**Background**

Parcel and freight depots still load and empty sea containers and box trucks by hand. The work is heavy and hot, and hard to staff. We need a container loading mobile manipulator: a self-driving machine with a robot arm that goes into the container, handles cartons one by one and passes them over itself to or from the depot's conveyor behind it.

**Goals**

- Handle cartons of 2 to 35 kg, from 200 mm cubes to 600 × 960 × 1,000 mm, stacked tight so that only the front face is free.
- Reach cartons from the floor to 1.9 m high over the full inside width of 2.33 m, standing on the centre line with 0.6 m between machine and stack.
- Handle 400 cartons an hour.
- Carry two full-weight cartons (700 N) at once on the way through.
- Travel at 0.6 m/s without a lead.

**Constraints**

- 60 machines a year.
- Door opening: 2,260 mm high, 2,280 mm wide. Width over everything: at most 1.65 m, so that a person can get past.
- Mass: 800 kg.
- Dock plates: 10% slope, 20 mm steps.
- The depot's conveyor hands over at 950 mm above the floor.
- Supply at work: one 230 V, 32 A lead from the dock, 7.3 kW in all.
- People may approach from any side. The machine must detect them and stop, and must not drop its carton in a stop. If the mains fail, it holds the carton for an hour.
- Dusty docks, 0 to 40 °C.
- The maker builds special machinery. It has its own fabrication, machining, painting and assembly, and regular suppliers of castings, forgings, mouldings, printed plastics, extrusions, gears, rubber goods, drives and controls.

---

**What the cartons ask**

Only the front face of a carton is free, so forks and side clamps are out and I grip by suction. The weight then hangs out in front of the wrist. I take 35 kg (343 N) and two depths behind the gripped face, 600 and 1,000 mm. The wrist centre lies 333 mm behind the cup lips, and the gripper weighs about 20 kg.

**Arm beside the belt**

I first consider an arm on a portal over the conveyor. With the belt at 950 mm and a carton 1,000 mm tall, the portal starts at 1,950 mm. Foot and turret add 381 mm up to the shoulder, which makes 2,331 mm and doesn't pass the 2,260 mm door. So the conveyor stands on the left and the arm on the right, with its axis 385 mm off the centre line. With the forearm level for travel, the elbow's top is at 2,050 mm. Over the two flank stop buttons the width is 1,467 mm.

The farthest upper corner sets the reach. On the belt side the gripper's middle comes 860 mm from the centre line, so the wrist is 1,245 mm across from the arm's axis and 680 mm ahead of it. That is 1,344 mm from the shoulder horizontally and 827 mm up, or 1,578 mm in line. Links of 840 mm and √(890² + 215²) = 916 mm give 1,756 mm.

**Tracks under a load that moves**

A 200 mm wheel needs a push of 0.75 of its load to climb a 20 mm step. A 400 mm wheel needs 0.48, but four of them carry a tonne on four spots, and the arm keeps shifting it. I choose rubber tracks 400 mm high, with sprocket and idler 1,131 mm apart and four road rollers between. They cost mass: the running gear is about 219 kg.

On the slope, 987 kg with two cartons asks 970 N, plus about 480 N if rolling resistance is 5%. Two gearmotors of 250 N m at 180 mm radius give 2,780 N. At 240°/s the track runs at 0.75 m/s.

The shoulder stands 10 mm behind the idlers' contact line. At full reach about 2,060 N m tips the machine forward. The carrier without arm and gripper, 668 kg, resists with 3,700 N m if its centre of mass is near the middle. J2's peak of 4,000 N m could still lift the tail, so stops at full reach are to be tested. At long reach the controller holds J2 to 3,000 N m, 700 less than the carrier resists, and to a speed from which the brake, at up to 4,275 N m, can't tip the machine either. The tests have to confirm the torque and set the speed. Both limits cost cycle time. Battery and conveyor sit on the left to balance the arm.

**Joint by joint**

- **J1**, 2 kW through spur gears and a hollow cycloidal reducer, 116:1. Carton and gripper at full reach are about 300 kg m². The peak of 2,600 N m gives them at most 8.7 rad/s².
- **J2**, 3.5 kW, 171:1. It needs 2,060 N m stretched out and has 2,200 rated. The reducer is good for 1,600 N m at 15 rpm and 2,225 at 5 rpm, so that pose is taken slowly. The brake holds 25 × 171 = 4,275 N m.
- **J3**, 2 kW, 141:1. It needs about 905 N m with the forearm stretched level and has 900 rated, 2,250 peak. It may not rest there for long.
- **J4 and J5**, 750 W each, 150:1 with a toothed belt. A 600 mm deep carton asks 343 × 0.633 + 48 = 265 N m, exactly their rating.
- **J6**, 200 W, 109:1, 50 N m rated. A full-weight carton may hang 145 mm off the gripper's middle, so an end block alone, 201 mm out, lifts up to 25 kg.

Reducers come with their output bearings and seals. At this volume I won't develop my own.

**Castings where the shape is hollow**

Cables and the vacuum hose run inside the links, because a loose hose would catch on cartons. Welded boxes would need many fitted plates round each reducer seat, and milling from solid would waste most of the block. Sixty a year suits sand casting with cores, milled at the seats. Foot and turret are ductile iron, since their weight doesn't load the shoulder. Lower arm, elbow, forearm and wrist are A356, heat treated to T6. 

The bundle rises through J1, crosses the shoulder in a braided sleeve and passes the elbow in a corrugated conduit on a saddle. Fixed tubes keep it off the spinning shafts of J1, J4 and J6.

**Gripper in three zones**

Three milled aluminium blocks of 200 × 300 mm carry 23 bellows cups each. At 42 N a cup and friction of 0.5, one block holds 483 N against slipping and all three hold 1,449 N. A stop adds to the weight, so the controller counts on only half: 10.5 N per covered cup, about 25 kg a block. That covers slipping only. The weight also levers the carton off the top cups, with 343 × 0.3 = 103 N m at 600 mm deep. The pull on each cup has still to be worked out against its 42 N, for one, two and three blocks, and may call for stronger cups. One zone would do for large cartons, but a small one needs a single block. The valves are open without current, so a power cut leaves the vacuum on.

**Carrier, tray and belt**

Hull, guards, tray and conveyor are laser-cut and bent steel sheet, and the frame is sawn 40 mm tube. This needs no tooling apart from welding jigs. The arm stands on a 16 mm seat, faced after welding, and two 40 × 100 mm beams lead its moment into both hull sides. Deck and lids are aluminium. The elbow and wrist covers are printed nylon, with steel sleeves under the screws.

The belt slides on a ribbed bed. Two cartons at friction 0.3 ask 210 N × 0.0435 m = 9 N m of a drum motor rated 18.

**Supply, air and stopping**

Arm controller 26 A, pump 4 A and belt 2 A fill the 32 A lead. While the 5 A charger runs, a contact holds the controller to 21 A. A 48 V, 80 Ah battery drives the tracks and, through an inverter, backs up the pump. Half a charge is 1,920 Wh, and pump and controls draw about 1.27 kW, so it lasts 1.5 hours. Two filtered fans blow 550 m³/h through the hull, and 1.1 kW warms that air by 6 K.

Four scanners cover front, rear and flanks. With three stop buttons they brake the drives under power, and torque goes off 0.6 s later. The vacuum stays on.

**Putting it together**

The hull is welded, its seat faced, and painted. Then come scanners and fans, running gear, hull units, bumper band and deck, conveyor, column and tray. The arm is built from the foot outward, and the gripper comes last. Pump vanes are changed through the front hatch. Each arm belt is tensioned by sliding its motor in slots. Changing the J4 or J6 belt means drawing the cables back through its hollow pulley.

**Check against the brief**

- Door and width: met, 2,050 of 2,260 mm high in the travel pose and 1,467 of 1,650 mm wide.
- Mass: missed. The groups add up to about 917 kg against 800, mostly steel carrier, tracks and arm. A carrier 117 kg lighter would tip more easily; may the weight stay?
- Cartons: up to 600 mm deep, a full-weight carton that covers two blocks isn't shown to be held. J3, at 905 N m of 900, and J5, at 265 of 265, have nothing to spare, and J6's bearing sees 343 × 0.537 + 29 = 213 N m of 258. A stop adds to all three, so the stronger joints named below are needed here too, and then to be tested. Cartons over 25 kg but too small for two blocks are missed, and so are 200 mm cubes over 16 kg, which cover 15 cups at most; does the depot have any? Missed at 1,000 mm deep: J6's bearing would see 343 × 0.737 + 29 = 282 N m against 258. Such cartons must be lighter or gripped on their largest face. Full weight needs a larger J6 reducer, with room for a stop, and 343 × 0.833 + 48 = 334 N m at J4 and J5. J3 must then grow too, and J2 be checked: it would need 2,060 + 343 × 0.2 = 2,129 N m of its 2,200 before their added weight.
- Reach: met at the upper corners. Missed in the low corner on the belt side: with the wrist 1,344 mm out and about 920 mm below the shoulder, the elbow's axis would sink to about 900 mm, and the lower arm into the front of the conveyor. May the machine leave the centre line there, if the arm then clears the conveyor and the depot's own can follow? The low corner on the arm's own side is to be tested, as the elbow comes very close to the stack and the side wall.
- 400 an hour: to be tested. The axes share 6 kW, so full speed and full torque don't come together.
- Two cartons on the way through: met by the belt drive, for cartons up to about 750 mm along the belt. Two longer ones don't fit on its 1,580 mm and go one at a time. Is that enough? Cartons taller than 600 mm must lie about 120 mm left of the belt's middle, to pass the mast's hood.
- Hand-over height: met, 950 mm.
- Travel: 0.75 m/s, against 0.6, and the slope are met by calculation. Steps are to be tested; the lowest edge is 64 mm up.
- Supply: met in steady work, at 32 A. The arm controller can give 12 kW for 2 s, so short peaks on the lead are to be tested. That is 52 A, so I cap its input at 26 A, and at 21 A while the charger runs, which costs speed.
- Detection and stopping: provided on all sides, to be tested.
- Holding in a mains failure: met by calculation from half a charge, 1.5 hours.
- Dust and heat: filtered air, to be tested at 0 and 40 °C.

Two more weak spots stay open. J2 has no mechanical stop and relies on the controller's safe limits. Leaning back alone from the travel pose, the arm would meet the mast's hood after about 6°, so J2's limit lies 1° behind that pose, and J2 comes to it at 20°/s at most. A stop from 60°/s takes 7°, so one from 20°/s takes at most 2.3°, and the arm stands still within 3.3°. Both spots call for buffered stops on the turret, which the model lacks: one to catch the lower arm between 3.3° and 6° behind the travel pose, and one at its forward end.

The model that follows doesn't have the stronger J3 to J6 yet. Its release waits for them, with J2 checked under their weight, for J2's mechanical stops and the sum for the cups, and for the tests of stops at full reach. The open questions are for you to answer.

design.py (build123d, millimetres) builds the pieces and their assembly, and ends with product, the parts list, where each made piece names the folder of its shop programs. Its other words: bodies: what moves as one, the first standing still; joins: how the copies of a body hold; joints: a tree, each at 0 in the pose drawn; stops: copies that meet at the end of a range; couples: gears, screws, belts and cables; cables: drawn only; order: each copy with the way it comes from, and how far; show: about six seconds of the product at work; carries: the load of its use; yearly: how many are made in a year; spec: the ratings, loads, sizes and flows of such a product; drives: what moves each axis; tools: tool points with their payload. Part 1 of 6:

FILE: design.py
"""Container loading mobile manipulator: a tracked carrier with a belt conveyor and a six-axis arm with a suction gripper."""

import functools
import math
from bisect import bisect
from collections import namedtuple
from contextlib import contextmanager
from copy import deepcopy
from itertools import accumulate

from build123d import *


CUT, KEEP = Mode.SUBTRACT, Mode.INTERSECT
PITCH = {3: 0.5, 4: 0.7, 5: 0.8, 6: 1, 8: 1.25, 10: 1.5, 12: 1.75, 16: 2, 9.73: 0.907, 16.66: 1.337, 22: 1.5, 23: 1}
CLEAR = {3: 3.4, 4: 4.5, 5: 5.5, 6: 6.6, 8: 9, 10: 11, 12: 13.5, 16: 17.5}
G18, G38 = 9.73, 16.66  # ISO 228 pipe threads
PLAY, PRESS, BEARING_PRESS, LEAD_IN = 0.05, 0.04, 0.016, 0.5  # pilots, gears on shafts, bearing seats (N7, against a shoulder), their chamfers
STOCK, DRAFT = 3, 1.5  # of the castings
EDGE_BREAK = (0.2, 0.5)  # cut edges of the sheet panels, brushed before bending and coating; drawn square
SPOT_FACE, SPOT_STOCK = 14, 1.5  # the screw seats of the cast covers, across and deep
CLINCH = {4: (5.4, 7.9, 2), 5: (6.4, 8.7, 2), 6: (8.7, 11, 4)}  # self-clinching nuts: hole, body, height
RIVET_NUT, STUD, STUD_L, LUG_T, LUG_END = 9, 6, 15, 1.7, (18, 0, 2.75)  # holes of the blind rivet nuts M6; earth studs and their ring terminals
GROMMETS = {"Grommet 20x3": (20, 15, 3), "Grommet 20x4": (20, 15, 4), "Grommet 12x2.5": (12, 8, 2.5), "Grommet 12x2": (12, 8, 2),
            "Grommet 28x3": (28, 21, 3)}  # hole, bore, panel
LIMITER = {5: (7, 5.3, 4), 6: (8, 6.4, 8)}  # steel sleeves round the screws of printed pieces


def ring(radius, count, start=0.0, centre=(0, 0)):
    return [polar(radius, start + 360 * k / count, centre) for k in range(count)]


def polar(radius, angle, centre=(0, 0)):
    return centre[0] + radius * math.cos(math.radians(angle)), centre[1] + radius * math.sin(math.radians(angle))


def grid(us, vs):
    return [(u, v) for u in us for v in vs]


def shifted(points, centre):
    return [(u + centre[0], v + centre[1]) for u, v in points]


def corners(du, dv, centre=(0, 0)):
    return grid((centre[0] - du, centre[0] + du), (centre[1] - dv, centre[1] + dv))


# Hull and frame
HULL_X, HULL_Y, HULL_FLOOR, HULL_CHAMFER, PAN_T, SIDE_T = 435, 785, 125, 65, 3, 4
KEEL_Z, KEEL_Y = 85, 440  # the hull sides reach below the floor for the roller axles
TUBE, TUBE_WALL, FRAME_X, LOWER_Z, UPPER_Z = 40, 2.5, 685, 435, 667  # middles of the two tube rings
EDGE_X, EDGE_Y = FRAME_X - TUBE / 2, HULL_Y - TUBE / 2
INNER_X, INNER_Y = FRAME_X - TUBE, HULL_Y - TUBE
POST_L, BEARER_Y = UPPER_Z - LOWER_Z - TUBE, (-245, 300)
SKIN_T, DECK_T, FENDER_T = 1.5, 4, 1
FRAME_TOP = UPPER_Z + TUBE / 2
DECK_Z = FRAME_TOP + SKIN_T + DECK_T
SEAT_TOP, SEAT_T, SEAT_STOCK, SEAT_W, SEAT_HOLE = 692, 16, 2, 370, 240  # faced after welding
BEAM, BEAM_WALL, BEAM_Y = (40, 100), 3, (-700, -290)  # lead the arm's moment into both hull sides
SEAT_Y = (-INNER_Y, BEARER_Y[0] - TUBE / 2)
SEAT_DOWEL = 12  # the foot's dowels stand on the floor of blind holes
GUSSET, CORD_ANCHOR = (130, 110, 8), (50, 45, 8)  # under the seat's overhang; the eye for the mains lead's grip
END_SCREWS, SIDE_SCREWS = (-594, -382, -170), (-560, 0, 560)  # deck to frame
BAY, BAY_LAP, BAY_COVER_T = (-568, -118, -500, 420), 20, 2  # service opening in the deck, under the belt
BAY_SCREWS = grid((BAY[0] - BAY_LAP / 2, BAY[1] + BAY_LAP / 2), (-470, -180, 100, 390))
# Cooling air comes in at the rear, passes drives and battery, then the pump, and leaves under the belt: 550 m3/h, warmed by 6 K
Fan = namedtuple("Fan", "size thick pitch screw")
FAN_120, FAN_180, FAN_FILTER_T = Fan(120, 25, 105, 4), Fan(180, 65, 153, 5), 12
HULL_FANS, AIR_WAY, EXHAUST_PORT = grid((-320, 320), (305,)), 172, (-395, -470)
BAY_VENTS, BAY_VENT = grid(range(-535, -150, 12), (-450, -360)), (7, 72)  # slots over the pump: width, and length between their centres
BATTERY_SWITCH_AT, BATTERY_SWITCH, BATTERY_SWITCH_SCREWS = (-150, 265), (76, 130, 80), corners(28, 28)  # in the rear wall

# Bumper band: how far its face stands out from the frame, and at which height
BAND = [(1.6, 455), (15, 490), (6, FRAME_TOP + SKIN_T)]
BAND_LIP, BAND_CORNER, STRIPE_Z, STRIPE_T, CORNER_PAD = 32, 8, (539, 640), 1, 42
PAD_BORDER, PAD_FIELD_Z = 13, (563, 608)

# Front of the hull
HATCH, HATCH_SIZE, HATCH_GAP, HATCH_LIP = (-271, 315), (282, 182), 3, 30
HATCH_PIVOT, LOCK_X, LUG = (-398, -770), -161, (30, 30, 6)
SCANNER_Z, SCANNER_D, SCANNER_H, SCANNER_OUT, HOOD_W, HOOD_Z, HOOD_OUT = 250, 96, 100, 60, 140, (241, 365), 75
SCANNER_SCREWS, SCANNER_CABLE = corners(28, 30, (0, 295)), (0, 295)
HOOD_CHEEK, HOOD_EAR = 44, (20, 12)  # the cheeks end behind the scanner's axis, and leave it 205 degrees
FLANK_X, FLANK_DROP, SCAN_SLOT, POCKET_W = 592, 35, (600, 26), 120  # a scanner in each track guard looks out through a slot
SCAN_Z = SCANNER_Z + 63 - FLANK_DROP
LAMP_X, LAMP_Z, LAMP, LAMP_SCREWS = 562, 415, (120, 50, 18), grid((-40, 40), (13,))

# Running gear
TRACK_X, TRACK_W, TRACK_R, CARCASS_R, CORD_R, WHEEL_R = 562, 200, 200, 187, 180, 162
TRACK_PITCHES, SPROCKET_TEETH = 27, 9
TRACK_PITCH = 2 * math.pi * CORD_R / SPROCKET_TEETH
WHEEL_Y = (TRACK_PITCHES - SPROCKET_TEETH) * TRACK_PITCH / 4
DISC_T, DISC_GAP, DISC_BORE, HUB_L, END_PLATE_T = 5, 50, 80, 100, 6
RIM, SPROCKET_T, SPROCKET_WALL = (2 * WHEEL_R, 2 * WHEEL_R - 8, 35), 20, 12  # tube 323.9 x 4; two toothed rings to a wheel
DRIVE_LUG_R, DRIVE_LUG_PLAY = 47, 1  # lugs and gaps are arcs about the pitch point on the cords, and mesh like a roller chain
ROLLER_D, ROLLER_Y, GROOVE_DEPTH = 150, (-285, -95, 95, 285), 33
ROLLER_Z = TRACK_R - WHEEL_R + ROLLER_D / 2
GUARD_X, GUARD_T, GUARD_LIP, GUARD_Z, GUARD_KNEE = 692, 3, 20, (64, 414), (645, 215)
AXLE_D, AXLE_L, BEARING_25, BEARING_20 = 25, GUARD_X - GUARD_T - HULL_X, (25, 52, 15), (20, 47, 14)  # 6205, 6204
SLEEVE_D, SLEEVE_L, TAKE_UP, IDLER_GUIDE = 32, (AXLE_L - HUB_L) / 2, 32, (16, 10.5, SIDE_T + 0.3, 28, 3)
BLOCK, TENSION_D = (32, 25, 30), 12  # tension block, and its bolt
TRACK_TENSION, BELT_TENSION = (156, 180), (62, 90)  # the block's middle behind the axle, and the bolt's length
SPANNER_WINDOW = (-396, -324, 160, 245)  # in the guard, behind the idler: a ratchet reaches both bolts of a track
GEARBOX_SCREWS, GEARBOX_PILOT, GEARBOX_SHAFT, DOUBLER, DOUBLER_T = corners(56, 56), 128, 50, (280, 202), 8
GUARD_LUG, GUARD_SCREWS = (18, 40, 30), grid((-660, -220, 220, 660), (400,))  # under the lower rails

# Conveyor
BELT_X, BELT_W, BELT_T, DRUM_D, DRUM_L, DRUM_Y, DRUM_Z, DRUM_SHAFT = -318, 590, 3, 84, 644, 745, 905, 20
CHEEK_IN, CHEEK_T, CHEEK_Z, CHEEK_Y, LEG_Y, CHEEK_FOOT = 332, 3, (848, 945), 790, 570, 40
BED_T, BED_Y, BED_LIP, BED_SCREWS = 2, 720, 42, grid((-600, -200, 200, 600), (922,))
BED_RIB, BED_RIB_T, BED_RIB_Y = (20, 40), 1.5, (-680, -408, -136, 136, 408, 680)
FOOT_SCREWS, FOOT_IN = (-500, 0, 500), 310
CHEEK_RAIL, CHEEK_RAIL_T, CHEEK_RAIL_Y, CHEEK_RAIL_Z = (46, 28), 2, (-596, 480), 818  # a channel stiffens each cheek, under the belt
BRACE_Y, BRACE_TOP, BRACE_SCREWS = 560, 850, grid((540,), (735, 820))
NOSE_SHAFT_L, NOSE_WALL, NOSE_HUB_L = 736, 4, 24
FENCE_T, FENCE_SCREWS, FENCE_BAND = 2, grid((-480, 0, 480), (780, 885)), 28
FENCE = [(-660, 706), (-705, 758), (-705, 925), (-693, 946), (-672, 946)]
APRON_X, APRON_FRONT_X = (-651, 14), 41
APRON = [(-574, DECK_Z + 2), (-606, DECK_Z + 2), (-606, 797), (-790, 724), (-790, DECK_Z + 0.5)]
APRON_SCREWS = grid((-560, -320, -80), (-586,))

# Mast and camera column
MAST, MAST_D, MAST_WALL, CLAMP, CLAMP_Z = (42, 250), 40, 3, (50, 75, 110), 837
CLAMP_SCREWS, PINCH_SCREWS = grid((-29, 29), (848, 892)), grid((29,), (870, 920))
SHADE_D, SHADE_TOP_D, SHADE_Z, SHADE_T, LIDAR_SCREWS = 326, 112, (1566, 1660), 4, corners(26, 26)
PLUG_D, PLUG_T, SPOT_CAMERA, SPOT_Z, MAST_PORT = 92, 8, (-110, 0), -76, -55
COLUMN, COLUMN_SIZE, COLUMN_WALL, COLUMN_RIB, COLUMN_TOP, CAP_H = (437, 232), (128, 44), 3, 30, 1583, 32
COLUMN_FOOT, COLUMN_PORTS, COLUMN_SCREWS = (170, 110, 8), corners(57, 14), corners(72, 42)
BAR_X, BAR, BAR_Z, CAMERA, FITTING_Z = 48, (31, 26, 366), 1399, (46, 24, 330), (-140, 140)

# Arm tray and control cabinet
TRAY_X, TRAY_Y, TRAY_T, TRAY_WALL, TRAY_FRONT_TOP, TRAY_TOP, TRAY_KNEE = (70, 694), -792, 2, 35, 825, 968, -625
TRAY_MID, TRAY_W = sum(TRAY_X) / 2, TRAY_X[1] - TRAY_X[0]
RECESS, RECESS_Z, RECESS_DEPTH, FRONT_LIP, BULKHEAD_Y = (566, 92), 760, 14, 36, -90
TRAY_SCREWS = tuple(-x for x in END_SCREWS)
ROOF_T, LID_SEAM, ROOF_BAR = 3, 288, (64, 25)  # the lids meet behind the column, on a channel with a foam seal
LID_SCREWS = grid((TRAY_X[0] + 21, TRAY_X[1] - 21), (-40, 90, 235, 340, 540, 740))
SEAM_SCREWS, SEAM_SPACER, BULKHEAD_FOOT = grid((215, 350, 525), (LID_SEAM - 16, LID_SEAM + 16)), (8, 5.3, 2), 20
FAN_AT, AIR_OUTLET_AT, SCREEN_AT, SCREEN = ((434, 790), (574, 790)), (20, 830), (234, 870), (192, 138)
INLET_AT, ISOLATOR_AT, STOP_AT = (154, 750), (274, 750), (574, 905)  # the lead hangs between the tracks
SIDE_STOP_AT, STOP_PORT, STOP_HOLE = (150, 860), (150, 745), 22.3  # a stop button on each flank
LID_LIP, LID_PLAY = 20, 2  # round the column, the lids squeeze a foam seal by a third

# Arm: where the axes lie
ARM_X, ARM_Y, FOOT_H, SHOULDER_AHEAD, SHOULDER_UP = 385, -480, 174, 75, 207
LOWER_ARM, LEAN, ELBOW_UP, FOREARM, FOREARM_START, WRIST_DOWN = 840, 38, 215, 890, 100, 96
J2, J4 = (-SHOULDER_AHEAD, SHOULDER_UP), (0, ELBOW_UP)
J5_AT = FOREARM - FOREARM_START
FOOT_W, FOOT_T, FOOT_BOLTS, FOOT_DOWELS, CABLE_WAY = 340, 24, corners(140, 140), [(-152, 60), (152, -60)], 56
Tube = namedtuple("Tube", "outside inside length flange thick spigot")  # keep the cables off the spinning hollow shafts
J1_TUBE, J4_TUBE, J6_TUBE = Tube(50, 46, 131, 60, 3, 0), Tube(40, 36, 149, 60, 4, 0), Tube(26, 22, 50, 32, 1, 6)
TUBE_SCREWS = ring(25.5, 3, 60)
J1_PIN, J1_PIN_AT, J1_PIN_DEPTH, J1_LUG = (30, 80), (0, 157), 30, (13, 166)  # a pin under the turret meets a lug on the foot at 171 degrees
J1_SEAL, J1_SEAL_Z, FILL_AT, DRAIN_AT, PINION_FLOOR = (50, 72, 8), 55, (0, 50), (0, 41), 9  # the spur gears' grease room
O_RINGS = {"carrier": (80, 3), "flange": (210, 3), "motor": (110, 2)}  # bore and cord

# Servo motors: flange, pilot, bolt circle, screw, shaft, its length, key, then the lengths of stator, brake and encoder
Servo = namedtuple("Servo", "flange pilot circle screw shaft reach key stator brake encoder")
SERVO_3KW5 = Servo(130, 110, 145, 8, 22, 55, 6, 185, 55, 30)
SERVO_2KW = Servo(130, 110, 145, 8, 22, 55, 6, 115, 42, 28)
SERVO_750W = Servo(80, 70, 90, 5, 19, 38, 6, 92, 32, 24)
SERVO_200W = Servo(60, 50, 70, 4, 11, 30, 4, 52, 28, 17)
# J2's socket stands on top of the motor, and is angled toward its flange; the plug lies along the stator, under the cover
PLUG_THREAD, PLUG_GRIP, MOTOR_PLUG, SOCKET_W = 23, 10, (28, 75), 28
PLUG_AT = (0, SERVO_3KW5.flange / 2 + 18, SOCKET_W / 2 - SERVO_3KW5.stator - SERVO_3KW5.brake / 2)

# Reducers, from the carrier's face: flange, its place and thickness, body, length, the flange's bolts, carrier, its bolts, input shaft, dowel
Reducer = namedtuple("Reducer", "flange at thick body length bolts screw carrier taps tap input dowel pin")
REDUCER_1 = Reducer(280, 20, 34, 210, 64, ring(118, 8, 22.5), 10, 180, ring(62, 6), 12, 70, (0, 62), 12)
REDUCER_2 = Reducer(244, 47, 22, 204, 92, ring(112, 12, 15), 10, 170, ring(45, 12), 12, 36, (70, 0), 12)
REDUCER_3 = Reducer(189, 57, 18, 160, 86, ring(87, 12, 15), 8, 130, ring(45, 12), 10, 36, polar(57, 15), 8)
REDUCER_4 = Reducer(175, 12, 44, 140, 75, ring(79, 12, 15), 6, 124, ring(48, 12, 15), 8, 60, (0, 48), 8)
REDUCER_5 = Reducer(142, 36, 10, 120, 46, ring(66, 8), 5, 104, [polar(42, -20 + 27.5 * k) for k in range(9)], 6, 19, (0, -42), 6)
REDUCER_6 = Reducer(110, 4, 8, 90, 40, [polar(51, a) for a in (15, 45, 135, 225, 255, 285, 315, 345)], 4, 76, ring(31.5, 4, 45), 6, 36, (31.5, 0), 6)
DOWEL_PLAY, DOWEL_FLOAT = 0.03, 1.5  # a clocking dowel in its slot: across it, and each way along the radius
TOOL_PILOT = 40  # ISO 9409-1-63-4-M6
CARRIER_1, CARRIER_2, CARRIER_3, CARRIER_4, CARRIER_5 = 120, -102, -61, -44, -46  # the carriers' faces, along their axes
MOTOR_1, MOTOR_2, MOTOR_3, MOTOR_4, MOTOR_5, MOTOR_6 = 75, -69, -29, 28, -82, -72  # the motors' faces
WEB_1, WEB_2, WEB_3, WEB_4, WEB_5 = 100, -87, -47, -30, -38  # where the carriers' screws bear
MODULE, PINION_TEETH, GEAR_TEETH, GEAR_W, GEAR_Z, BACKLASH = 2, 24, 76, 18, 22, 0.1
PINION_W, GEAR_KEY, PINION_AT = GEAR_W + 4, 8, (0, MODULE * (PINION_TEETH + GEAR_TEETH) / 2)
SHAFT_STEP, SHAFT_THREAD, PINION_HUB, PINION_WASHER = 6, 8, 34, (30, 3)  # the pinion slides on against the step, and an end screw holds it
PINION_L = SERVO_2KW.reach - SHAFT_STEP + 0.5
MOTOR_4_AT, BELT_5, BELT_6 = (116.5, 223), 290, 91.2  # belts 435-5M, 780-5M, 339-3M
MOTOR_5_AT, MOTOR_PLATE_T = (J5_AT - BELT_5, 0), 6
Pulley = namedtuple("Pulley", "pitch teeth belt bore key")
PULLEY_32, PULLEY_48, PULLEY_5 = Pulley(5, 32, 15, 19, 6), Pulley(5, 48, 15, 60, 6), Pulley(5, 48, 15, 19, 6)
PULLEY_44, PULLEY_6 = Pulley(3, 44, 9, 11, 4), Pulley(3, 60, 9, 36, 4)
PULLEY_5_AT, PULLEY_6_AT, SET_SCREW = -106, -48, 4
BELT_SLACK, BELT_TAKE_UP = 3.5, 1.5  # each motor slides in slots: inward to put its belt on, outward to tension it

# Turret: base, the wall that carries the shoulder, the cradle under its cover
TURRET_BASE = [(0, -3 * STOCK), (148, -3 * STOCK), (148, 12, 4), (135, 20, 12), (126, 42, 60), (112, 70, 15), (0, 75)]
TURRET_R, CRADLE_R, CRADLE_FLOOR, TURRET_BACK, TURRET_FACE = 110, 97, 78, 30, -105
TURRET_WALL = [(*J2, TURRET_R), (-70, 42, 14), (TURRET_BACK - 14, 42, 14), (0, 290, TURRET_BACK)]
TURRET_BAND, TURRET_TAIL, DRAIN_FACE = (-62, 3), 182, -144  # the raised band beside the shoulder; the back of the J1 motor's seat
COVER_AT, COVER_R, COVER_END, CAST_WALL, COVER_T = (-SHOULDER_AHEAD, 223), 131, 227, 4, 3  # walls of the cast and the printed covers
COVER_EDGE = [(55, 90), (-44, 238), (-58, 292), (-30, 330), (24, 356)]
COVER_SCREWS, FLAG_FACE, FLAG_T, FLAG_SCREWS = [(-88, 170), (-88, 250), (62, 163)], -170, 4, grid((-11, 11), (18,))

# Lower arm: along it, inner face, crease, outer face, half depth
ARM_ROWS = [(0, -150, -192, -250, 120), (100, -153, -206, -268, 115), (200, -165, -220, -276, 103), (320, -166, -223, -276, 92),
            (450, -160, -219, -264, 84), (580, -152, -209, -247, 82), (710, -144, -192, -226, 88), (840, -126, -162, -200, 97)]
ARM_ROOM = [(30, -186, -216, -240, 45), (95, -186, -216, -254, 60), (135, -184, -217, -260, 80), (200, -175, -217, -266, 93),
            (320, -175, -219, -266, 83),
            (450, -169, -215, -254, 75), (580, -161, -205, -237, 73), (680, -157, -193, -221, 72), (740, -162, -181, -210, 52),
            (820, -158, -174, -192, 36)]
SHOULDER_HUB, ELBOW_HUB = (128, -137, -190, -258), (102, -108, -160, -208)  # radius, rim, crease, crown
ELBOW_STOP = (690, 733, -82)  # along the arm, and its face
BOSS_FACE, BOSS_SCREWS = -282, grid((-10, 10), (0,))  # screws close the two accessory holes in the shoulder's boss
NOTCH_FLOOR, NOTCH_DROP = -204, 54  # a square notch in the shoulder's hub, level as the arm stands: J2 is mastered on it
MOTOR_WAY = (112, 0)  # from the elbow cover to the roll motor cover
ARM_PORTS, PORT_D, PORT_TOPS = [(230, -196), (620, -186)], 44, (103, 86)  # cable ports in the rear face
LANES = {"J1": (16.3, 0.5, 13), "J2": (-15.5, -1.8, 14.5), "J3": (-4.5, -10.4, 13), "J4": (11.5, -8.5, 7), "J5": (4.8, -6.1, 7), "J6": (5.4, -13.3, 7),
         "gripper": (12.9, 8.8, 4.5), "hose": (0, 7.3, 21)}  # the arm's bundle: each cable's place in its section, and its diameter
CABLE_CLAMPS = {60: (20, list(LANES)[:-1], DECK_T), 56: (20, list(LANES), 0), 44: (14, list(LANES)[2:], 0),
                48: (14, list(LANES)[2:], CAST_WALL)}  # by their hole: length, the cables in them, and the wall between their lips
HOSE_BORE, WRIST_HOSE, HOSE_REDUCER_L, HOSE_COLLAR = 16, (12, 16), 62, 19  # the vacuum hose narrows for the hollow shafts of J4 and J6
# The elbow's dress pack: a corrugated conduit, size 36, rolls on and off a saddle round the hub, and turns back to a bracket on the roll motor cover
CONDUIT_D, CONDUIT_HOLE, CONDUIT_WALL, CONDUIT_LIP, SHOULDER_SLEEVE_D = 42.5, 52, 12, 4, 38
SADDLE_R, SADDLE_Y, SADDLE_RIM, SADDLE_T, SADDLE_SWEEP, SADDLE_SCREW_Y, SADDLE_COLLAR = ELBOW_HUB[0], -203, 145, 4, 150, -146, LOWER_ARM - 18
CONDUIT_AT, BRACKET_SCREWS = (-112, 132), [(-18, 142), (-52, 172)]

# Elbow
LOBE_R = 66  # round the roll motor's pulley
POD = [(*J4, 100), (*MOTOR_4_AT, LOBE_R)]
TUB_R, ELBOW_FACE, ELBOW_RIM, POD_BACK, POD_FRONT, BARREL_FRONT = 84, -64, 74, MOTOR_4 - MOTOR_PLATE_T, -62, -97
POD_SCREWS, POD_COVER_SCREWS = [polar(90, a, J4) for a in (140, 215, 285)] + [polar(LOBE_R - 10, a, MOTOR_4_AT) for a in (0, 90)], [polar(70, a, J4)
    for a in (100, 180, 315)]
TUB_SCREWS, PORT_AT, PORT_FACE, PORT_HOLE, POD_COVER_BACK, POD_PORT = ring(92.5, 3, 60), (4, -28), -95, 40, 196, 48
BELT_WINDOW = (38, 66, 181, 257)  # in the motor plate, over both spans of the J4 belt
# The elbow's stop, drawn along the lower arm and across it as the arm lies 2 degrees past the end of J3
J3_FOLD, STOP_PAD, STOP_T, STOP_LUG, BUFFER, STOP_RADIUS, STOP_BASE = 40, -56, 20, (30, 18, 40), (30, 16), 130, 48
STOP_ANGLE = 270 - LEAN - J3_FOLD - 2
STOP_BRACKET = [(88, STOP_BASE, 8), (154, STOP_BASE, 8), (154, 70, 8), (84, 136, 8), (20, 136, 8), (20, 98, 8)]
STOP_SCREWS = [(77, 90), (68, 118), (36, 112)]

FOREARM_ROWS = [(-3 * STOCK, -89, 0, 89, 89, 2, 2), (30, -88, 0, 88, 88, 2, 2), (90, -88, -4, 81, 81, 2.1, 2.1), (200, -116, -20, 77, 78, 2.4, 2.3),
                (310, -138, -32, 78, 80, 3, 2.3),
                (375, -124, -38, 80, 80, 3.6, 2.15), (430, -88, -44, 82, 78, 6, 2), (520, -87, -52, 84, 76, 6, 1.9), (555, -87, -56, 52, 76, 6, 1.9),
                (585, -87, -62, -8, 76, 6, 2.3), (612, -87, -70, -52, 76, 6, 4)]
FOREARM_ROOM = [(-50, -66, 0, 66, 66, 2, 2), (30, -66, 0, 66, 66, 2, 2), (90, -79, -4, 73, 73, 2.1, 2.1), (200, -107, -20, 69, 70, 2.4, 2.3),
                (310, -129, -32, 70, 72, 3, 2.3),
                (370, -112, -38, 72, 72, 3.2, 2.15), (425, -68, -42, 74, 70, 3, 2), (518, -68, -46, 76, 68, 3, 1.95),
                (548, -68, -48, 46, 67, 3, 1.95), (574, -68, -50, -8, 62, 3, 2.3)]
BLADE_R, BLADE_IN, WINDOW, WRIST_PORT = 77, -58, 86, (-46, 6, -58, -10)
OVAL, OVAL_NESTED = [(*MOTOR_5_AT, 72), (J5_AT, 0, 82)], 51  # the belt cover, and its slant in the printer's chamber
PLATE_SCREWS, PLUG_WAY = shifted([(55, 0), (0, 55), (0, -55), (-52, 22), (-52, -22)], MOTOR_5_AT), (20, 24)  # the motor goes in plugged
OVAL_SCREWS, NOSE_SCREWS = grid((625,), (-66, 66)), [polar(66, a, (J5_AT, 0)) for a in (0, 270)]

# Wrist and gripper
WRIST_R, WRIST_TOP, WRIST_SPLIT, WRIST_FACE, WRIST_TAIL, DISC_R = 56, -34, -66, -48, (36, 130), 62
WRIST_BOTTOM = -WRIST_DOWN + REDUCER_6.at + REDUCER_6.thick
BELT_ROOF, WRIST_BOSS, WRIST_BOSS_SCREWS, CLIP_FACE, WRIST_RIB_Z = WRIST_TOP - 4.5, 61, grid((-9, 9), (-48,)), -27, -59
CLIPS, CLIP_T, CLIP_W, GRIPPER_CLIP = {7: 12, 5: 11}, 0.8, 12, (-95, -11)  # P-clips, by their cable: from it to the screw
ADAPTER_FLANGE, ADAPTER_D, ADAPTER_BORE, ADAPTER_SCREWS, ADAPTER_PORT = (80, 16), 50, 25, ring(19, 4, 45), -103
BLOCK_TOP, GRIP_BLOCK, BLOCK_X, BLOCK_FLOOR, LID_T, LID_RIM = -141, (200, 300, 50), (-201, 0, 201), 8, 5, 3
SEAL_T, SEAL_ROOM, SEAL_W, SEAL_LAND = 3, 2, 4, 1.5  # closed-cell foam, squeezed by a third where the metal faces meet
CARRIER, CHANNEL, ADAPTER_DOWELS, LID_RIB = (596, 100, 16), (10, 11), grid((0,), (-19, 19)), (17, 23)
CARRIER_TOP, ADAPTER_SEAT = BLOCK_TOP + CARRIER[2], 8.5
CUP_D, CUP_H, CUP_PITCH = 39, 46, (40, 62)
CUPS = [(CUP_PITCH[0] * c, CUP_PITCH[1] * (r - 2 + c % 2 / 2)) for c in range(-2, 3) for r in range(5 - c % 2)]
BLOCK_SCREWS, LID_SCREWS_4 = corners(86, CUP_PITCH[1] / 2), corners(86, 1.5 * CUP_PITCH[1])
HOUSING, HOUSING_WALL, HOUSING_RIB, END_T, NOTCH_H = (128, 294, 50), 3, 12, 2, 32
HOUSING_SCREWS, END_SCREWS_4 = grid((0,), (-141.5, 141.5)), grid((-58, 58), (6,)) + grid((-38, 38), (44,))
VALVE_X, VALVE, VALVE_IN, VALVE_OUT, VALVE_SCREWS, SENSOR_AT = 42, (26, 84, 22), 0, 16, (-16, 32), (32, -95)
VALVE_VENT = (VALVE_OUT, 8)  # third port, in the side
BOARD, BOARD_CORNER, BOARD_AT, BOARD_HOLES, BOARD_LIFT = (42, 92, 1.6), 2, (-234, 0), corners(16, 41), 5
ARM_PLUG, SENSOR_PLUGS, VALVE_PLUGS = -27, (7, -2.5, -12), (16, 24, 32)  # along the board

# Bought electrical units: width, length, height, and where they stand
Unit = namedtuple("Unit", "size at")
BATTERY, CHARGER, TANK = Unit((280, 480, 230), [(-275, 67)]), Unit((260, 150, 80), [(20, -400)]), Unit((220, 440, 190), [(250, 27)])
PUMP, INVERTER = Unit((240, 440, 230), [(-240, -445)]), Unit((184, 400, 70), [(300, -480)])  # the pump's vanes are changed through the hatch
TRAVEL_DRIVE, CONVERTER = Unit((110, 170, 60), [(-120, 408), (120, 408)]), Unit((110, 200, 50), [(-10, 27)])
SWITCHGEAR, FILTER, FILTER_PORTS = Unit((200, 110, 130), [(295, 390)]), Unit((130, 90, 220), [(-45, -590)]), (25, -25)
CONTROLLER, COMPUTER, RESISTOR = Unit((470, 200, 230), [(382, 55)]), Unit((200, 160, 70), [(540, 420)]), Unit((110, 90, 130), [(140, 385)])
CELL_BOX, CELL_PORT = Unit((110, 90, 130), [(185, -160)]), (185, 760)
HULL_UNITS = {"Vacuum pump": PUMP, "Inverter": INVERTER, "Switchgear": SWITCHGEAR, "Vacuum filter": FILTER, "Charger": CHARGER, "Battery": BATTERY,
              "Vacuum tank": TANK, "Converter": CONVERTER, "Travel drive": TRAVEL_DRIVE}
DECK_UNITS = {"Arm controller": CONTROLLER, "Computer": COMPUTER, "Brake resistor": RESISTOR, "Encoder battery box": CELL_BOX}
UNIT_FOOT, TANK_PORTS, PUMP_PORTS = 4, grid((0,), (-170, -120)), grid((55, -50), (-150,))  # every unit is screwed down from above
INLET_SCREWS, SCREEN_SCREWS, CHEEK_PORTS = corners(30, 30), grid((-70, 70), (0,)), grid((MAST[1] - 90, 480), (720,))
RAIL_AT, RAIL_L, RAIL_SCREWS = (392, 590), 570, (-272, 240)
MODULES = {"Network switch": (30, -242, 110), "PLC": (100, -172, 76), "Safety controller": (45, -95, 110), "Fuse terminals": (36, -50, 60),
           "Belt drive": (55, 0, 130),  # width, place, height
           "Pump relay": (18, 41, 76), "Charger relay": (18, 64, 76), "Mains contactor": (45, 100, 90), "Branch breakers": (72, 160, 76),
           "Breaker": (36, 215, 76), "Earth terminals": (24, 246, 56)}
HARNESS_PORT, HARNESS_HOLE, WIRE_SLOT, WIRE_SLOT_W, LAMP_WAY, FLOOR_Z = (250, 240), 60, (150, 400, 470), 50, (700, 428), HULL_FLOOR + PAN_T
DECK_PORTS, COLUMN_WAY = grid((-70,), (MAST[1] - 90, 380)), (COLUMN[0] - 20, COLUMN[1])
SIDE_PORTS = grid((-LAMP_WAY[0], 0, LAMP_WAY[0]), LAMP_WAY[1:])  # for the lamps and the flank scanners
EARTH = {"pan": (0, 250), "deck": (610, 680), "back": (660, 830), "front lid": (620, 215), "rear lid": (620, 600), "cheek": (400, 760)}  # studs


def feet(size, centre=(0, 0)):
    return corners(size[0] / 2 - 15, size[1] / 2 - 15, centre)


def fan_screws(fan, centre=(0, 0)):
    return corners(fan.pitch / 2, fan.pitch / 2, centre)


def all_feet(units):
    return [foot for unit in units.values() for at in unit.at for foot in feet(unit.size, at)]


# Features. An outline is drawn across an axis: (y, z) across x, (x, z) across y, (x, y) across z.
AXES = {"x": Vector(1, 0, 0), "y": Vector(0, 1, 0), "z": Vector(0, 0, 1)}


def level(axis, at):
    return {"x": Plane.YZ.offset(at), "y": Plane.XZ.offset(-at), "z": Plane.XY.offset(at)}[axis]


def spot(axis, point, at):
    return level(axis, at).from_local_coords(point)


def outline(points):
    """A closed outline through (u, v) or (u, v, corner radius)."""
    edges, ends = [], []
    for before, here, after in zip(points[-1:] + points[:-1], points, points[1:] + points[:1]):
        p = Vector(*here[:2])
        back, on = (Vector(*before[:2]) - p).normalized(), (Vector(*after[:2]) - p).normalized()
        radius, half = here[2] if len(here) > 2 else 0, math.radians(back.get_angle(on)) / 2
        ends.append((p + back * radius / math.tan(half), p + on * radius / math.tan(half)))
        if radius:
            edges.append(Edge.make_three_point_arc(ends[-1][0], p + (back + on).normalized() * (radius / math.sin(half) - radius), ends[-1][1]))
    edges += [Edge.make_line(a[1], b[0]) for a, b in zip(ends, ends[1:] + ends[:1]) if (a[1] - b[0]).length > 1e-6]
    return Face(Wire(edges))


def around(circles, grow=0.0):
    """The outline of a band drawn anticlockwise round circles (u, v, radius)."""
    pairs = list(zip(circles, circles[1:] + circles[:1]))
    leave = [math.degrees(math.atan2(b[1] - a[1], b[0] - a[0]) - math.acos((a[2] - b[2]) / math.dist(a[:2], b[:2]))) for a, b in pairs]
    edges = []
    for (a, b), came, goes in zip(pairs, leave[-1:] + leave[:-1], leave):
        edges.append(Edge.make_three_point_arc(*(polar(a[2] + grow, came + (goes - came) % 360 * f, a) for f in (0, 0.5, 1))))
        edges.append(Edge.make_line(polar(a[2] + grow, goes, a), polar(b[2] + grow, goes, b)))
    return Face(Wire(edges))


def span(u0, u1, v0, v1, radius=0):
    return [(u0, v0, radius), (u1, v0, radius), (u1, v1, radius), (u0, v1, radius)]


def plate(width, height, radius=0, centre=(0, 0)):
    return span(centre[0] - width / 2, centre[0] + width / 2, centre[1] - height / 2, centre[1] + height / 2, radius)


def slot(a, b, width):
    return around([(*a, width / 2), (*b, width / 2)])


def drafted(u0, u1, reach, angle=DRAFT):
    """A strip u0 to u1 wide at the parting v = 0, narrowing both ways."""
    lean = reach * math.tan(math.radians(angle))
    return [(u0, 0), (u0 + lean, -reach), (u1 - lean, -reach), (u1, 0), (u1 - lean, reach), (u0 + lean, reach)]


def prism(axis, shape, start, end, mode=Mode.ADD, taper=0):
    face = level(axis, start) * (outline(shape) if isinstance(shape, list) else shape)
    return extrude(face, abs(end - start), AXES[axis] * math.copysign(1, end - start), taper=taper, mode=mode)


def rounds(axis, points, d, start, end, mode=Mode.ADD):
    with BuildSketch(level(axis, min(start, end))) as circles:
        with Locations(*points):
            Circle(d / 2)
    return extrude(circles.sketch, abs(end - start), AXES[axis], mode=mode)


def drill(axis, points, d, start, end):
    rounds(axis, points, d, start, end, CUT)


def turned(profile, axis="z", centre=(0, 0), mode=Mode.ADD):
    """Revolves (radius, place along the axis, corner radius)."""
    origin, out = spot(axis, centre, 0), Vector(0, 1, 0) if axis == "x" else Vector(1, 0, 0)
    return revolve(Plane(origin, out, out.cross(AXES[axis])) * outline(profile), Axis(origin, AXES[axis]), mode=mode)


def lug(axis, shape, reach):
    """A boss on a casting's parting plane, drafted both ways."""
    for way in (1, -1):
        prism(axis, shape, 0, way * reach, taper=2 * DRAFT)


def keyway_depth(d, key, play):
    return round(d / 2 + 0.45 * key + 4 * play, 1)


def keyed(d, key, start, end, mode=Mode.ADD, play=0.0):
    """A shaft along z with its parallel key, or the bore that takes them."""
    rounds("z", [(0, 0)], d, start, end, mode)
    prism("z", span(0, keyway_depth(d, key, play), -key / 2 - play / 2, key / 2 + play / 2), start, end, mode)


def bent(path, thick, radius=None):
    """The section of a sheet that lies to the left of a path, with its bends."""
    radius, points = radius or thick, [Vector(*p) for p in path]
    ways = [(b - a).normalized() for a, b in zip(points, points[1:])]
    near, far = [], []
    for k, p in enumerate(points):
        a, b = ways[max(k - 1, 0)], ways[min(k, len(ways) - 1)]
        q, turn = p + Vector(-a.Y - b.Y, a.X + b.X) * thick / (1 + a.dot(b)), round(a.cross(b).Z, 6)
        near.append((p.X, p.Y, (radius + thick * (turn > 0)) * bool(turn)))
        far.append((q.X, q.Y, (radius + thick * (turn < 0)) * bool(turn)))
    return near + far[::-1]


def pan(axis, at, way, points, thick, flanges, radius=None):
    """A sheet with an anticlockwise outline, its outside at `at`; flanges {edge: height} are folded square toward `way`."""
    radius, points = radius or thick, [Vector(*p) for p in points]
    ways = [(b - a).normalized() for a, b in zip(points, points[1:] + points[:1])]
    back = [(radius + thick) * (k in flanges) for k in range(len(points))]
    flat = [p + (ways[k] * back[k - 1] - ways[k - 1] * back[k]) / ways[k - 1].cross(ways[k]).Z for k, p in enumerate(points)]
    prism(axis, [(p.X, p.Y) for p in flat], at, at + way * thick)
    for k, height in flanges.items():
        a, b = (spot(axis, p, at) for p in (flat[k], flat[(k + 1) % len(flat)]))
        out, along = spot(axis, flat[k] + Vector(ways[k].Y, -ways[k].X), at) - a, (b - a).normalized()
        before, after = (thick * (j in flanges and ways[j].dot(ways[k]) > 0.1) for j in ((k - 1) % len(flat), (k + 1) % len(flat)))  # reliefs at blunt corners
        section = outline(bent([(0, 0), (back[k], 0), (back[k], height)], thick, radius))
        extrude(Plane(a + along * before, out, out.cross(AXES[axis] * way)) * section, (b - a).length - before - after, along)


# A machined feature: how it is cut, along which axis, its places or its outline, its diameter, and from where to where.
Cut = namedtuple("Cut", "name how axis where d start end")


def machine(cuts):
    for cut in cuts:
        if cut.d:
            drill(cut.axis, cut.where, cut.d, cut.start, cut.end)
        else:
            prism(cut.axis, cut.where, cut.start, cut.end, CUT)
        inward = math.copysign(1, cut.end - cut.start)
        if cut.how == "blind tap":
            drill(cut.axis, cut.where, tap_drill(cut.d), cut.end, cut.end + inward * 3 * PITCH[cut.d])
        if cut.how == "blind ream":
            drill(cut.axis, cut.where, cut.d - 0.2, cut.end, cut.end + inward * 0.6)
        if cut.how == "bore":
            turned([(0, cut.start), (cut.d / 2 + LEAD_IN, cut.start), (cut.d / 2 - 0.2, cut.start + inward * (LEAD_IN + 0.2)),
                    (0, cut.start + inward * (LEAD_IN + 0.2))], cut.axis, cut.where[0], CUT)


def tap_drill(d):
    return round(d - PITCH[d] + 0.001, 1)


def even(rows, count=20):
    """Rows at even steps, on curves that pass through the given ones and never overshoot them."""
    steps = [math.hypot(b[0] - a[0], max(abs(v - u) for u, v in zip(a[1:], b[1:]))) for a, b in zip(rows, rows[1:])]
    rates = [[(v - u) / h for u, v in zip(a, b)] for a, b, h in zip(rows, rows[1:], steps)]
    slopes = [rates[0], *([2 * p * q / (p + q) if p * q > 0 else 0 for p, q in zip(a, b)] for a, b in zip(rates, rates[1:])), rates[-1]]
    out = []
    for i in range(count):
        s, k = i * sum(steps) / (count - 1), 0
        while k < len(steps) - 1 and s > steps[k]:
            s, k = s - steps[k], k + 1
        t, h = s / steps[k], steps[k]
        out.append([(1 + 2 * t) * (1 - t) ** 2 * a + t * (1 - t) ** 2 * h * p + t * t * (3 - 2 * t) * b + t * t * (t - 1) * h * q
                    for a, b, p, q in zip(rows[k], rows[k + 1], slopes[k], slopes[k + 1])])
    return out


def creased_section(x, inner, crease, outer, half):
    """The lower arm across its length: flat front and back, two slanted facets, drafted from the parting z = 0."""
    lean, back = half * math.tan(math.radians(DRAFT + 0.5)), 0.42 * half
    side = [(inner - lean, half, 5), (crease, half, 8), (outer + lean / 2, back, 14)]
    return level("x", x) * outline([(inner, 0), *side, (outer, 0), *[(y, -z, r) for y, z, r in side[::-1]]]).outer_wire()


def rounded_section(x, left, ridge, right, half, full_left, full_right):
    """The forearm across its length: fullness 2 is an ellipse, 8 nearly square; drafted from the parting z = 0."""
    lean, edges = half * math.tan(math.radians(DRAFT)), []
    for way in (1, -1):
        fine = []
        for k in range(401):
            across, power, width = math.cos(k * math.pi / 400), 2 / (full_right if k < 200 else full_left), right - ridge if k < 200 else ridge - left
            rise = math.sin(k * math.pi / 400) ** power if k < 400 else 0
            fine.append(Vector(x, ridge + (width - lean * rise) * math.copysign(abs(across) ** power, across), way * half * rise))
        run = [0, *accumulate((b - a).length for a, b in zip(fine, fine[1:]))]
        spots = [(bisect(run, s := run[-1] * k / 16) - 1, s) for k in range(1, 16)]
        points = [fine[0], *(fine[i] + (fine[i + 1] - fine[i]) * ((s - run[i]) / (run[i + 1] - run[i])) for i, s in spots), fine[-1]]
        ends = [Vector(0, -lean, way * end * half).normalized() * (run[-1] / 16) for end in (1, -1)]
        edges.append(Edge.make_spline(points, ends, parameters=list(range(17)), scale=False))
    return Wire(edges)


def lofted(section, rows, count=20):
    return Solid.make_loft([section(*row) for row in even(rows, count)])


def wells(axis, points, seat, way, outside):
    """Screw wells in a cover: a foot 4 thick on the seat, and a tube from there to the outside."""
    with BuildPart() as tubes:
        rounds(axis, points, 17, seat, seat + way * 400)
        add(outside, mode=KEEP)
    add(tubes.part)
    drill(axis, points, 12, seat + way * 4, seat + way * 400)
    drill(axis, points, LIMITER[5][0] + 0.2, seat - way, seat + way * 4)


def gear_outline(teeth):
    """Involute teeth, 20 degrees, one of them on +x."""
    pitch_r = MODULE * teeth / 2
    base, root, tip = pitch_r * math.cos(math.radians(20)), pitch_r - 1.25 * MODULE, pitch_r + MODULE
    involute = lambda r: math.tan(math.acos(min(base / r, 1))) - math.acos(min(base / r, 1))
    half = lambda r: math.degrees((math.pi * MODULE / 2 - BACKLASH) / (2 * pitch_r) + involute(pitch_r) - involute(r))
    radii, edges = [root + (tip - root) * k / 6 for k in range(7)], []
    for k in range(teeth):
        a, b = 360 * k / teeth, 360 * (k + 1) / teeth
        edges += [Edge.make_spline([Vector(*polar(r, a - half(r))) for r in radii]),
                  Edge.make_three_point_arc(*(polar(tip, a + f * half(tip)) for f in (-1, 0, 1))),
                  Edge.make_spline([Vector(*polar(r, a + half(r))) for r in radii[::-1]]),
                  Edge.make_three_point_arc(polar(root, a + half(root)), polar(root, (a + b) / 2), polar(root, b - half(root)))]
    return Face(Wire(edges))


def ring_groove(name):
    """The face groove of an O-ring, which it squeezes by about a quarter."""
    bore, cord = O_RINGS[name]
    return Face(Wire.make_circle(bore / 2 + cord + 1)) - Face(Wire.make_circle(bore / 2))


def ring_depth(name):
    return round(0.76 * O_RINGS[name][1], 1)


def dowel_slot(u, v, pin, centre=(0, 0)):
    """A radial slot, for a dowel that only clocks what a pilot or another dowel centres."""
    return slot(*(polar(math.hypot(u, v) + out * DOWEL_FLOAT, math.degrees(math.atan2(v, u)), centre) for out in (-1, 1)), pin + DOWEL_PLAY)


def clocking(reducer, axis, centre, face, way, flip=1):
    """The slot for the dowel that clocks a reducer's carrier."""
    return Cut("carrier dowel", "pocket", axis, dowel_slot(reducer.dowel[0], flip * reducer.dowel[1], reducer.pin, centre), None, face,
               face + way * (reducer.pin + 3))


def servo_screws(servo, centre=(0, 0)):
    return ring(servo.circle / 2, 4, 45, centre)


# Arm: castings. Each has an outer body, the cores that hollow it, and its machined features.
@functools.cache
def foot_outer():
    with BuildPart() as foot:
        prism("z", plate(FOOT_W, FOOT_W, 35), -STOCK, FOOT_T + STOCK, taper=2 * DRAFT)
        turned([(0, 0), (150, 0), (150, FOOT_T + STOCK), (136, FOOT_T + STOCK + 1, 10), (132, 137, 3), (110, 137, 3), (108, CARRIER_1 + 2 * STOCK, 3),
                (0, CARRIER_1 + 2 * STOCK)])
        prism("z", span(-J1_LUG[0], J1_LUG[0], -J1_LUG[1], -118, 5), FOOT_T, 136, taper=DRAFT)  # J1's stop
    return foot.part


def foot_core():
    with BuildPart() as core:
        turned([(0, -50), (121, -50), (124, -STOCK), (119, WEB_1 - 2, 14), (0, WEB_1 - 2)])
    return core.part


FOOT_CUTS = [
    Cut("holding holes", "drill", "z", grid((0,), (-80, 80)), CLEAR[6], CARRIER_1 + 2 * STOCK, WEB_1 - 5),
    Cut("sole", "face", "z", plate(FOOT_W + 4, FOOT_W + 4, 20), None, -2 * STOCK, 0),
    Cut("carrier screw seats", "pocket", "z", REDUCER_1.taps, 24, WEB_1 - 4, WEB_1),
    Cut("face for the cable tube", "pocket", "z", [(0, 0)], J1_TUBE.flange + 4, WEB_1 - 4, WEB_1),
    Cut("dowel hole", "ream", "z", FOOT_DOWELS[:1], 10, 0, FOOT_T + STOCK),
    Cut("hole over the slot", "drill", "z", FOOT_DOWELS[1:], CLEAR[8], 0, FOOT_T + STOCK),
    Cut("dowel slot", "pocket", "z", dowel_slot(*FOOT_DOWELS[1], 10), None, 0, SEAT_DOWEL + 1),
    Cut("foot bolts", "drill", "z", FOOT_BOLTS, CLEAR[16], 0, FOOT_T + STOCK),
    Cut("top face", "pocket", "z", [(0, 0)], 214, CARRIER_1 + 3 * STOCK, CARRIER_1 + 3),
    Cut("carrier seat", "bore", "z", [(0, 0)], REDUCER_1.carrier + PLAY, CARRIER_1 + 3, CARRIER_1),
    Cut("seat of the cable tube", "pocket", "z", [(0, 0)], J1_TUBE.outside + PLAY, CARRIER_1, WEB_1 - 1),
    Cut("O-ring groove", "groove", "z", ring_groove("carrier"), None, CARRIER_1, CARRIER_1 - ring_depth("carrier")),
    clocking(REDUCER_1, "z", (0, 0), CARRIER_1, -1),
    Cut("bolt seats", "pocket", "z", FOOT_BOLTS, 34, FOOT_T + 2 * STOCK, FOOT_T),
    Cut("carrier screws", "drill", "z", REDUCER_1.taps, CLEAR[12], CARRIER_1, WEB_1)]


def make_foot():
    with BuildPart() as foot:
        add(foot_outer())
        add(foot_core(), mode=CUT)
        machine(FOOT_CUTS)
    return foot.part


@functools.cache
def turret_outer():
    with BuildPart() as wall:
        prism("x", around(TURRET_WALL), -120, 80)
        prism("z", drafted(TURRET_FACE - 2 * STOCK, 75, 200, 1), 0, 400, KEEP)
    with BuildPart() as band:
        prism("x", around(TURRET_WALL, TURRET_BAND[1]) & outline(span(-300, 0, 0, 400)), -120, 0)
        prism("z", drafted(TURRET_FACE - 2 * STOCK, TURRET_BAND[0] + 3, 200, 1), 0, 400, KEEP)
    with BuildPart() as turret:
        turned(TURRET_BASE)
        add([wall.part, band.part])
        prism("y", span(-72, 72, -4 * STOCK, MOTOR_1 + 2 * STOCK + 1, 12), 0, TURRET_TAIL, taper=1)  # seat of the J1 motor
        lug("y", span(110, 174, 36, 68, 5), 24)  # lugs for accessories
        lug("y", span(-147, -100, 26, 64, 5), 26)
        lug("y", span(FLAG_FACE - STOCK, -120, 5, 32, 4), 22)
        prism("x", [(v, u) for u, v in drafted(-2 * STOCK, 400, 200, 1.2)], -200, 200, KEEP)
    return turret.part


@functools.cache
def turret_cores():
    with BuildPart() as room:
        prism("x", around([(*J2, CRADLE_R), (-62, 90, 12), (70, 90, 12), (60, 290, 40)]), MOTOR_2 + STOCK, 130)
        prism("y", [(70, CRADLE_FLOOR), (130, CRADLE_FLOOR), (130, 340), (MOTOR_2 + STOCK, 340), (MOTOR_2 + STOCK, 300), (-52, 288), (-36, 232)],
              -200, 60)
        prism("y", span(52, 75, 60, 170, 3), 14, TURRET_BACK, CUT)  # post for the cover's third screw
    with BuildPart() as chamber:
        turned([(0, -50), (100, -50), (100, 10), (88, 14), (86, 46, 10), (0, 46)])
    return room.part, chamber.part


@functools.cache
def turret_casting():
    with BuildPart() as turret:
        add(turret_outer())
        add(turret_cores(), mode=CUT)
    return turret.part

TURRET_CUTS = [
    Cut("underside", "face", "z", span(-152, 152, -152, TURRET_TAIL + 4, 20), None, -2 * STOCK - 1, 0),
    Cut("flange's O-ring seat", "pocket", "z", [(0, 0)], O_RINGS["flange"][0] + 8, 0, ring_depth("flange")),  # inside the bolts
    Cut("J1 reducer pilot", "bore", "z", [(0, 0)], REDUCER_1.body + PLAY, ring_depth("flange"), 11),
    Cut("stop pin", "bore", "z", [J1_PIN_AT], J1_PIN[0], 0, J1_PIN_DEPTH + 1),
    Cut("J1 reducer screws", "blind tap", "z", REDUCER_1.bolts, 10, 0, 19),
    Cut("J1 motor face", "face", "z", span(-120, 120, TURRET_BACK + 3, TURRET_TAIL + 8), None, MOTOR_1 + 8, MOTOR_1),
    Cut("O-ring seat", "pocket", "z", [PINION_AT], O_RINGS["motor"][0] + 6, MOTOR_1, MOTOR_1 - ring_depth("motor")),
    Cut("J1 motor pilot", "bore", "z", [PINION_AT], SERVO_2KW.pilot + PLAY, MOTOR_1 - ring_depth("motor"), MOTOR_1 - 6),
    Cut("pinion room", "pocket", "z", [PINION_AT], 60, MOTOR_1 - 6, PINION_FLOOR),
    Cut("J1 motor screws", "blind tap", "z", servo_screws(SERVO_2KW, PINION_AT), 8, MOTOR_1, MOTOR_1 - 16),
    Cut("shoulder face", "pocket", "x", [J2], 232, TURRET_FACE - 7, TURRET_FACE),
    Cut("J2 carrier seat", "bore", "x", [J2], REDUCER_2.carrier + PLAY, TURRET_FACE, CARRIER_2),
    Cut("J2 input way", "pocket", "x", [J2], 46, CARRIER_2, WEB_2 + 1),
    Cut("flag face", "face", "x", span(-26, 26, 2, 36, 4), None, FLAG_FACE - 4, FLAG_FACE),
    Cut("J2 carrier screws", "drill", "x", shifted(REDUCER_2.taps, J2), CLEAR[12], CARRIER_2, WEB_2),
    clocking(REDUCER_2, "x", J2, CARRIER_2, 1, -1),
    Cut("drain face", "pocket", "x", [DRAIN_AT], 17, DRAIN_FACE - 4, DRAIN_FACE),
    Cut("drain plug", "blind tap", "x", [DRAIN_AT], G18, DRAIN_FACE, DRAIN_FACE + 10),
    Cut("drain way", "drill", "x", [DRAIN_AT], 8, DRAIN_FACE, -78),
    Cut("flag screws", "blind tap", "x", FLAG_SCREWS, 5, FLAG_FACE, FLAG_FACE + 11),
    Cut("J2 motor face", "pocket", "x", [J2], 168, MOTOR_2 + 4, MOTOR_2),
    Cut("J2 motor pilot", "bore", "x", [J2], SERVO_3KW5.pilot + PLAY, MOTOR_2, WEB_2),
    Cut("J2 motor screws", "blind tap", "x", servo_screws(SERVO_3KW5, J2), 8, MOTOR_2, MOTOR_2 - 16),
    Cut("cable way", "pocket", "z", [(0, 0)], CABLE_WAY, 44, 80),
    Cut("shaft seal seat", "bore", "z", [(0, 0)], J1_SEAL[1], 46, J1_SEAL_Z),
    Cut("cover screws", "blind tap", "y", COVER_SCREWS, 5, TURRET_BACK, TURRET_BACK - 11),
    Cut("grease nipple", "blind tap", "y", [FILL_AT], 6, TURRET_TAIL, TURRET_TAIL - 9),
    Cut("grease way", "drill", "y", [FILL_AT], 5, TURRET_TAIL, PINION_AT[1] + 28)]


def make_turret():
    with BuildPart() as turret:
        add(turret_casting())
        machine(TURRET_CUTS)
    return turret.part


def shoulder_body(wall):
    with BuildPart() as dome:
        turned([(0, -70), (COVER_R - wall, -70), (COVER_R - wall, COVER_END - 24 - wall, 20 - wall), (50, COVER_END - wall, 200),
                (0, COVER_END - wall)], "x", COVER_AT)
        prism("z", shifted(drafted(-200, COVER_END - wall, 140), (0, COVER_AT[0])), 0, 400, KEEP)
        prism("y", [(u + 1.4 * wall, v - 0.45 * wall * (v > 300)) for u, v in COVER_EDGE] + [(260, 356), (260, 90)], -220,
              TURRET_BACK + CAST_WALL - wall, KEEP)
    return dome.part


COVER_SEAT = TURRET_BACK + CAST_WALL - SPOT_STOCK
SHOULDER_COVER_CUTS = [
    Cut("screw seats", "flat drill", "y", COVER_SCREWS, SPOT_FACE, TURRET_BACK + CAST_WALL, COVER_SEAT),
    Cut("turret screws", "drill", "y", COVER_SCREWS, CLEAR[5], COVER_SEAT, TURRET_BACK)]


def shoulder_cover_casting():
    with BuildPart() as cover:
        add(shoulder_body(0))
        add(shoulder_body(CAST_WALL), mode=CUT)
        prism("x", around([(*J2, TURRET_R + 1.5), (-70, 42, 16), (14, 42, 16)]) & outline(span(-300, TURRET_BACK, 0, 400)), -80, 76, CUT)  # room for the turret's cradle
        prism("x", [polar(r, a, COVER_AT) for r, a in ((100, 234), (170, 234), (170, 300), (100, 300))], -80, 76, CUT)
        prism("y", span(-104, 76, 155, 280, 6), TURRET_BACK, TURRET_BACK + CAST_WALL)  # ear on the turret's back
        prism("z", span(-60, 36, -4, 60, 14), 222, 360, CUT)  # cable window
        prism("y", span(-70, 76, 80, 155), 10, TURRET_BACK + CAST_WALL, CUT)
    return cover.part


def make_shoulder_cover():
    with BuildPart() as cover:
        add(shoulder_cover_casting())
        machine(SHOULDER_COVER_CUTS)
    return cover.part


def make_switch_flag():  # for an optional zone switch
    with BuildPart() as flag:
        prism("y", bent([(FLAG_FACE - 69, -15), (FLAG_FACE - FLAG_T, -15), (FLAG_FACE - FLAG_T, 28)][::-1], FLAG_T), -20, 20)
        drill("x", FLAG_SCREWS, CLEAR[5], FLAG_FACE - FLAG_T, FLAG_FACE)
    return flag.part


def hub_body(hub, at):
    radius, rim, crease, crown = hub
    turned([(0, rim + STOCK + 3), (radius, rim + STOCK), (radius, crease, 8), (0.36 * radius, crown + 2, 30), (0, crown)], "y", (at, 0))


@functools.cache
def lower_arm_outer():
    with BuildPart() as arm:
        add(lofted(creased_section, ARM_ROWS))
        hub_body(SHOULDER_HUB, 0)
        hub_body(ELBOW_HUB, LOWER_ARM)
        turned([(0, -245), (42, -245), (36, -272, 6), (20, -284, 6), (0, -286)], "y")  # boss for accessories
        lug("z", span(562, 612, -268, -238, 8), 22)  # boss for a lifting eye
        lug("z", span(395, 475, -168, -153, 5), 34)  # clamp pad
        lug("z", span(*ELBOW_STOP[:2], -150, ELBOW_STOP[2] + STOCK, 3), 32)
    return arm.part


@functools.cache
def lower_arm_core():
    with BuildPart() as core:
        add(lofted(creased_section, ARM_ROOM))
        for (radius, rim, crease, crown), reducer, carrier, at in ((SHOULDER_HUB, REDUCER_2, CARRIER_2, 0),
                                                                   (ELBOW_HUB, REDUCER_3, CARRIER_3, LOWER_ARM)):
            seat, mouth, neck = carrier - reducer.at - reducer.thick + STOCK, reducer.flange / 2 - STOCK, reducer.body / 2 - STOCK
            turned([(0, rim + 60), (mouth, rim + 60), (mouth, seat), (neck, seat), (neck, carrier - reducer.length), (0.3 * radius, crown + 16),
                    (0, crown + 16)], "y", (at, 0))
        prism("y", [(-140, -140), (-32, -140), (-36, 0), (-32, 140), (-140, 140)], CARRIER_2 - REDUCER_2.length, SHOULDER_HUB[3], CUT)  # metal behind the mastering notch
        rounds("z", ARM_PORTS, PORT_D, 0, 140)
    return core.part


def hub_cuts(name, hub, reducer, carrier, at):
    seat = carrier - reducer.at - reducer.thick
    return [Cut(f"{name} rim", "pocket", "y", [(at, 0)], 2 * hub[0] + 3, hub[1] + 7, hub[1]),
            Cut(f"{name} flange seat", "pocket", "y", [(at, 0)], reducer.flange + 2, hub[1], seat),
            Cut(f"{name} pilot", "bore", "y", [(at, 0)], reducer.body + PLAY, seat, carrier - reducer.length - 2),
            Cut(f"{name} screws", "blind tap", "y", shifted(reducer.bolts, (at, 0)), reducer.screw, seat, seat - 2 * reducer.screw - 1)]


LOWER_ARM_CUTS = [
    Cut("elbow stop", "face", "y", span(*ELBOW_STOP[:2], -38, 38), None, ELBOW_STOP[2] + STOCK + 1, ELBOW_STOP[2]),
    *hub_cuts("shoulder", SHOULDER_HUB, REDUCER_2, CARRIER_2, 0),
    *hub_cuts("elbow", ELBOW_HUB, REDUCER_3, CARRIER_3, LOWER_ARM),
    Cut("mastering notch", "pocket", "y", Rot(0, 0, 180 - LEAN) * outline(span(NOTCH_DROP, 140, 0, 130, 12)), None, SHOULDER_HUB[3] - 4, NOTCH_FLOOR),
    Cut("boss face", "pocket", "y", [(0, 0)], 60, BOSS_FACE - 5, BOSS_FACE),
    Cut("boss screws", "blind tap", "y", BOSS_SCREWS, 8, BOSS_FACE, BOSS_FACE + 18)]
SADDLE_CUTS = [
    Cut("saddle's rear screw", "blind tap", "z", [(LOWER_ARM, SADDLE_SCREW_Y)], 6, SADDLE_R, SADDLE_R - 14),
    Cut("saddle's top screw", "blind tap", "x", [(SADDLE_SCREW_Y, 0)], 6, LOWER_ARM + SADDLE_R, LOWER_ARM + SADDLE_R - 14)]


def make_lower_arm():
    with BuildPart() as arm:
        add(lower_arm_outer())
        add(lower_arm_core(), mode=CUT)
        machine(LOWER_ARM_CUTS + SADDLE_CUTS)
    return arm.part
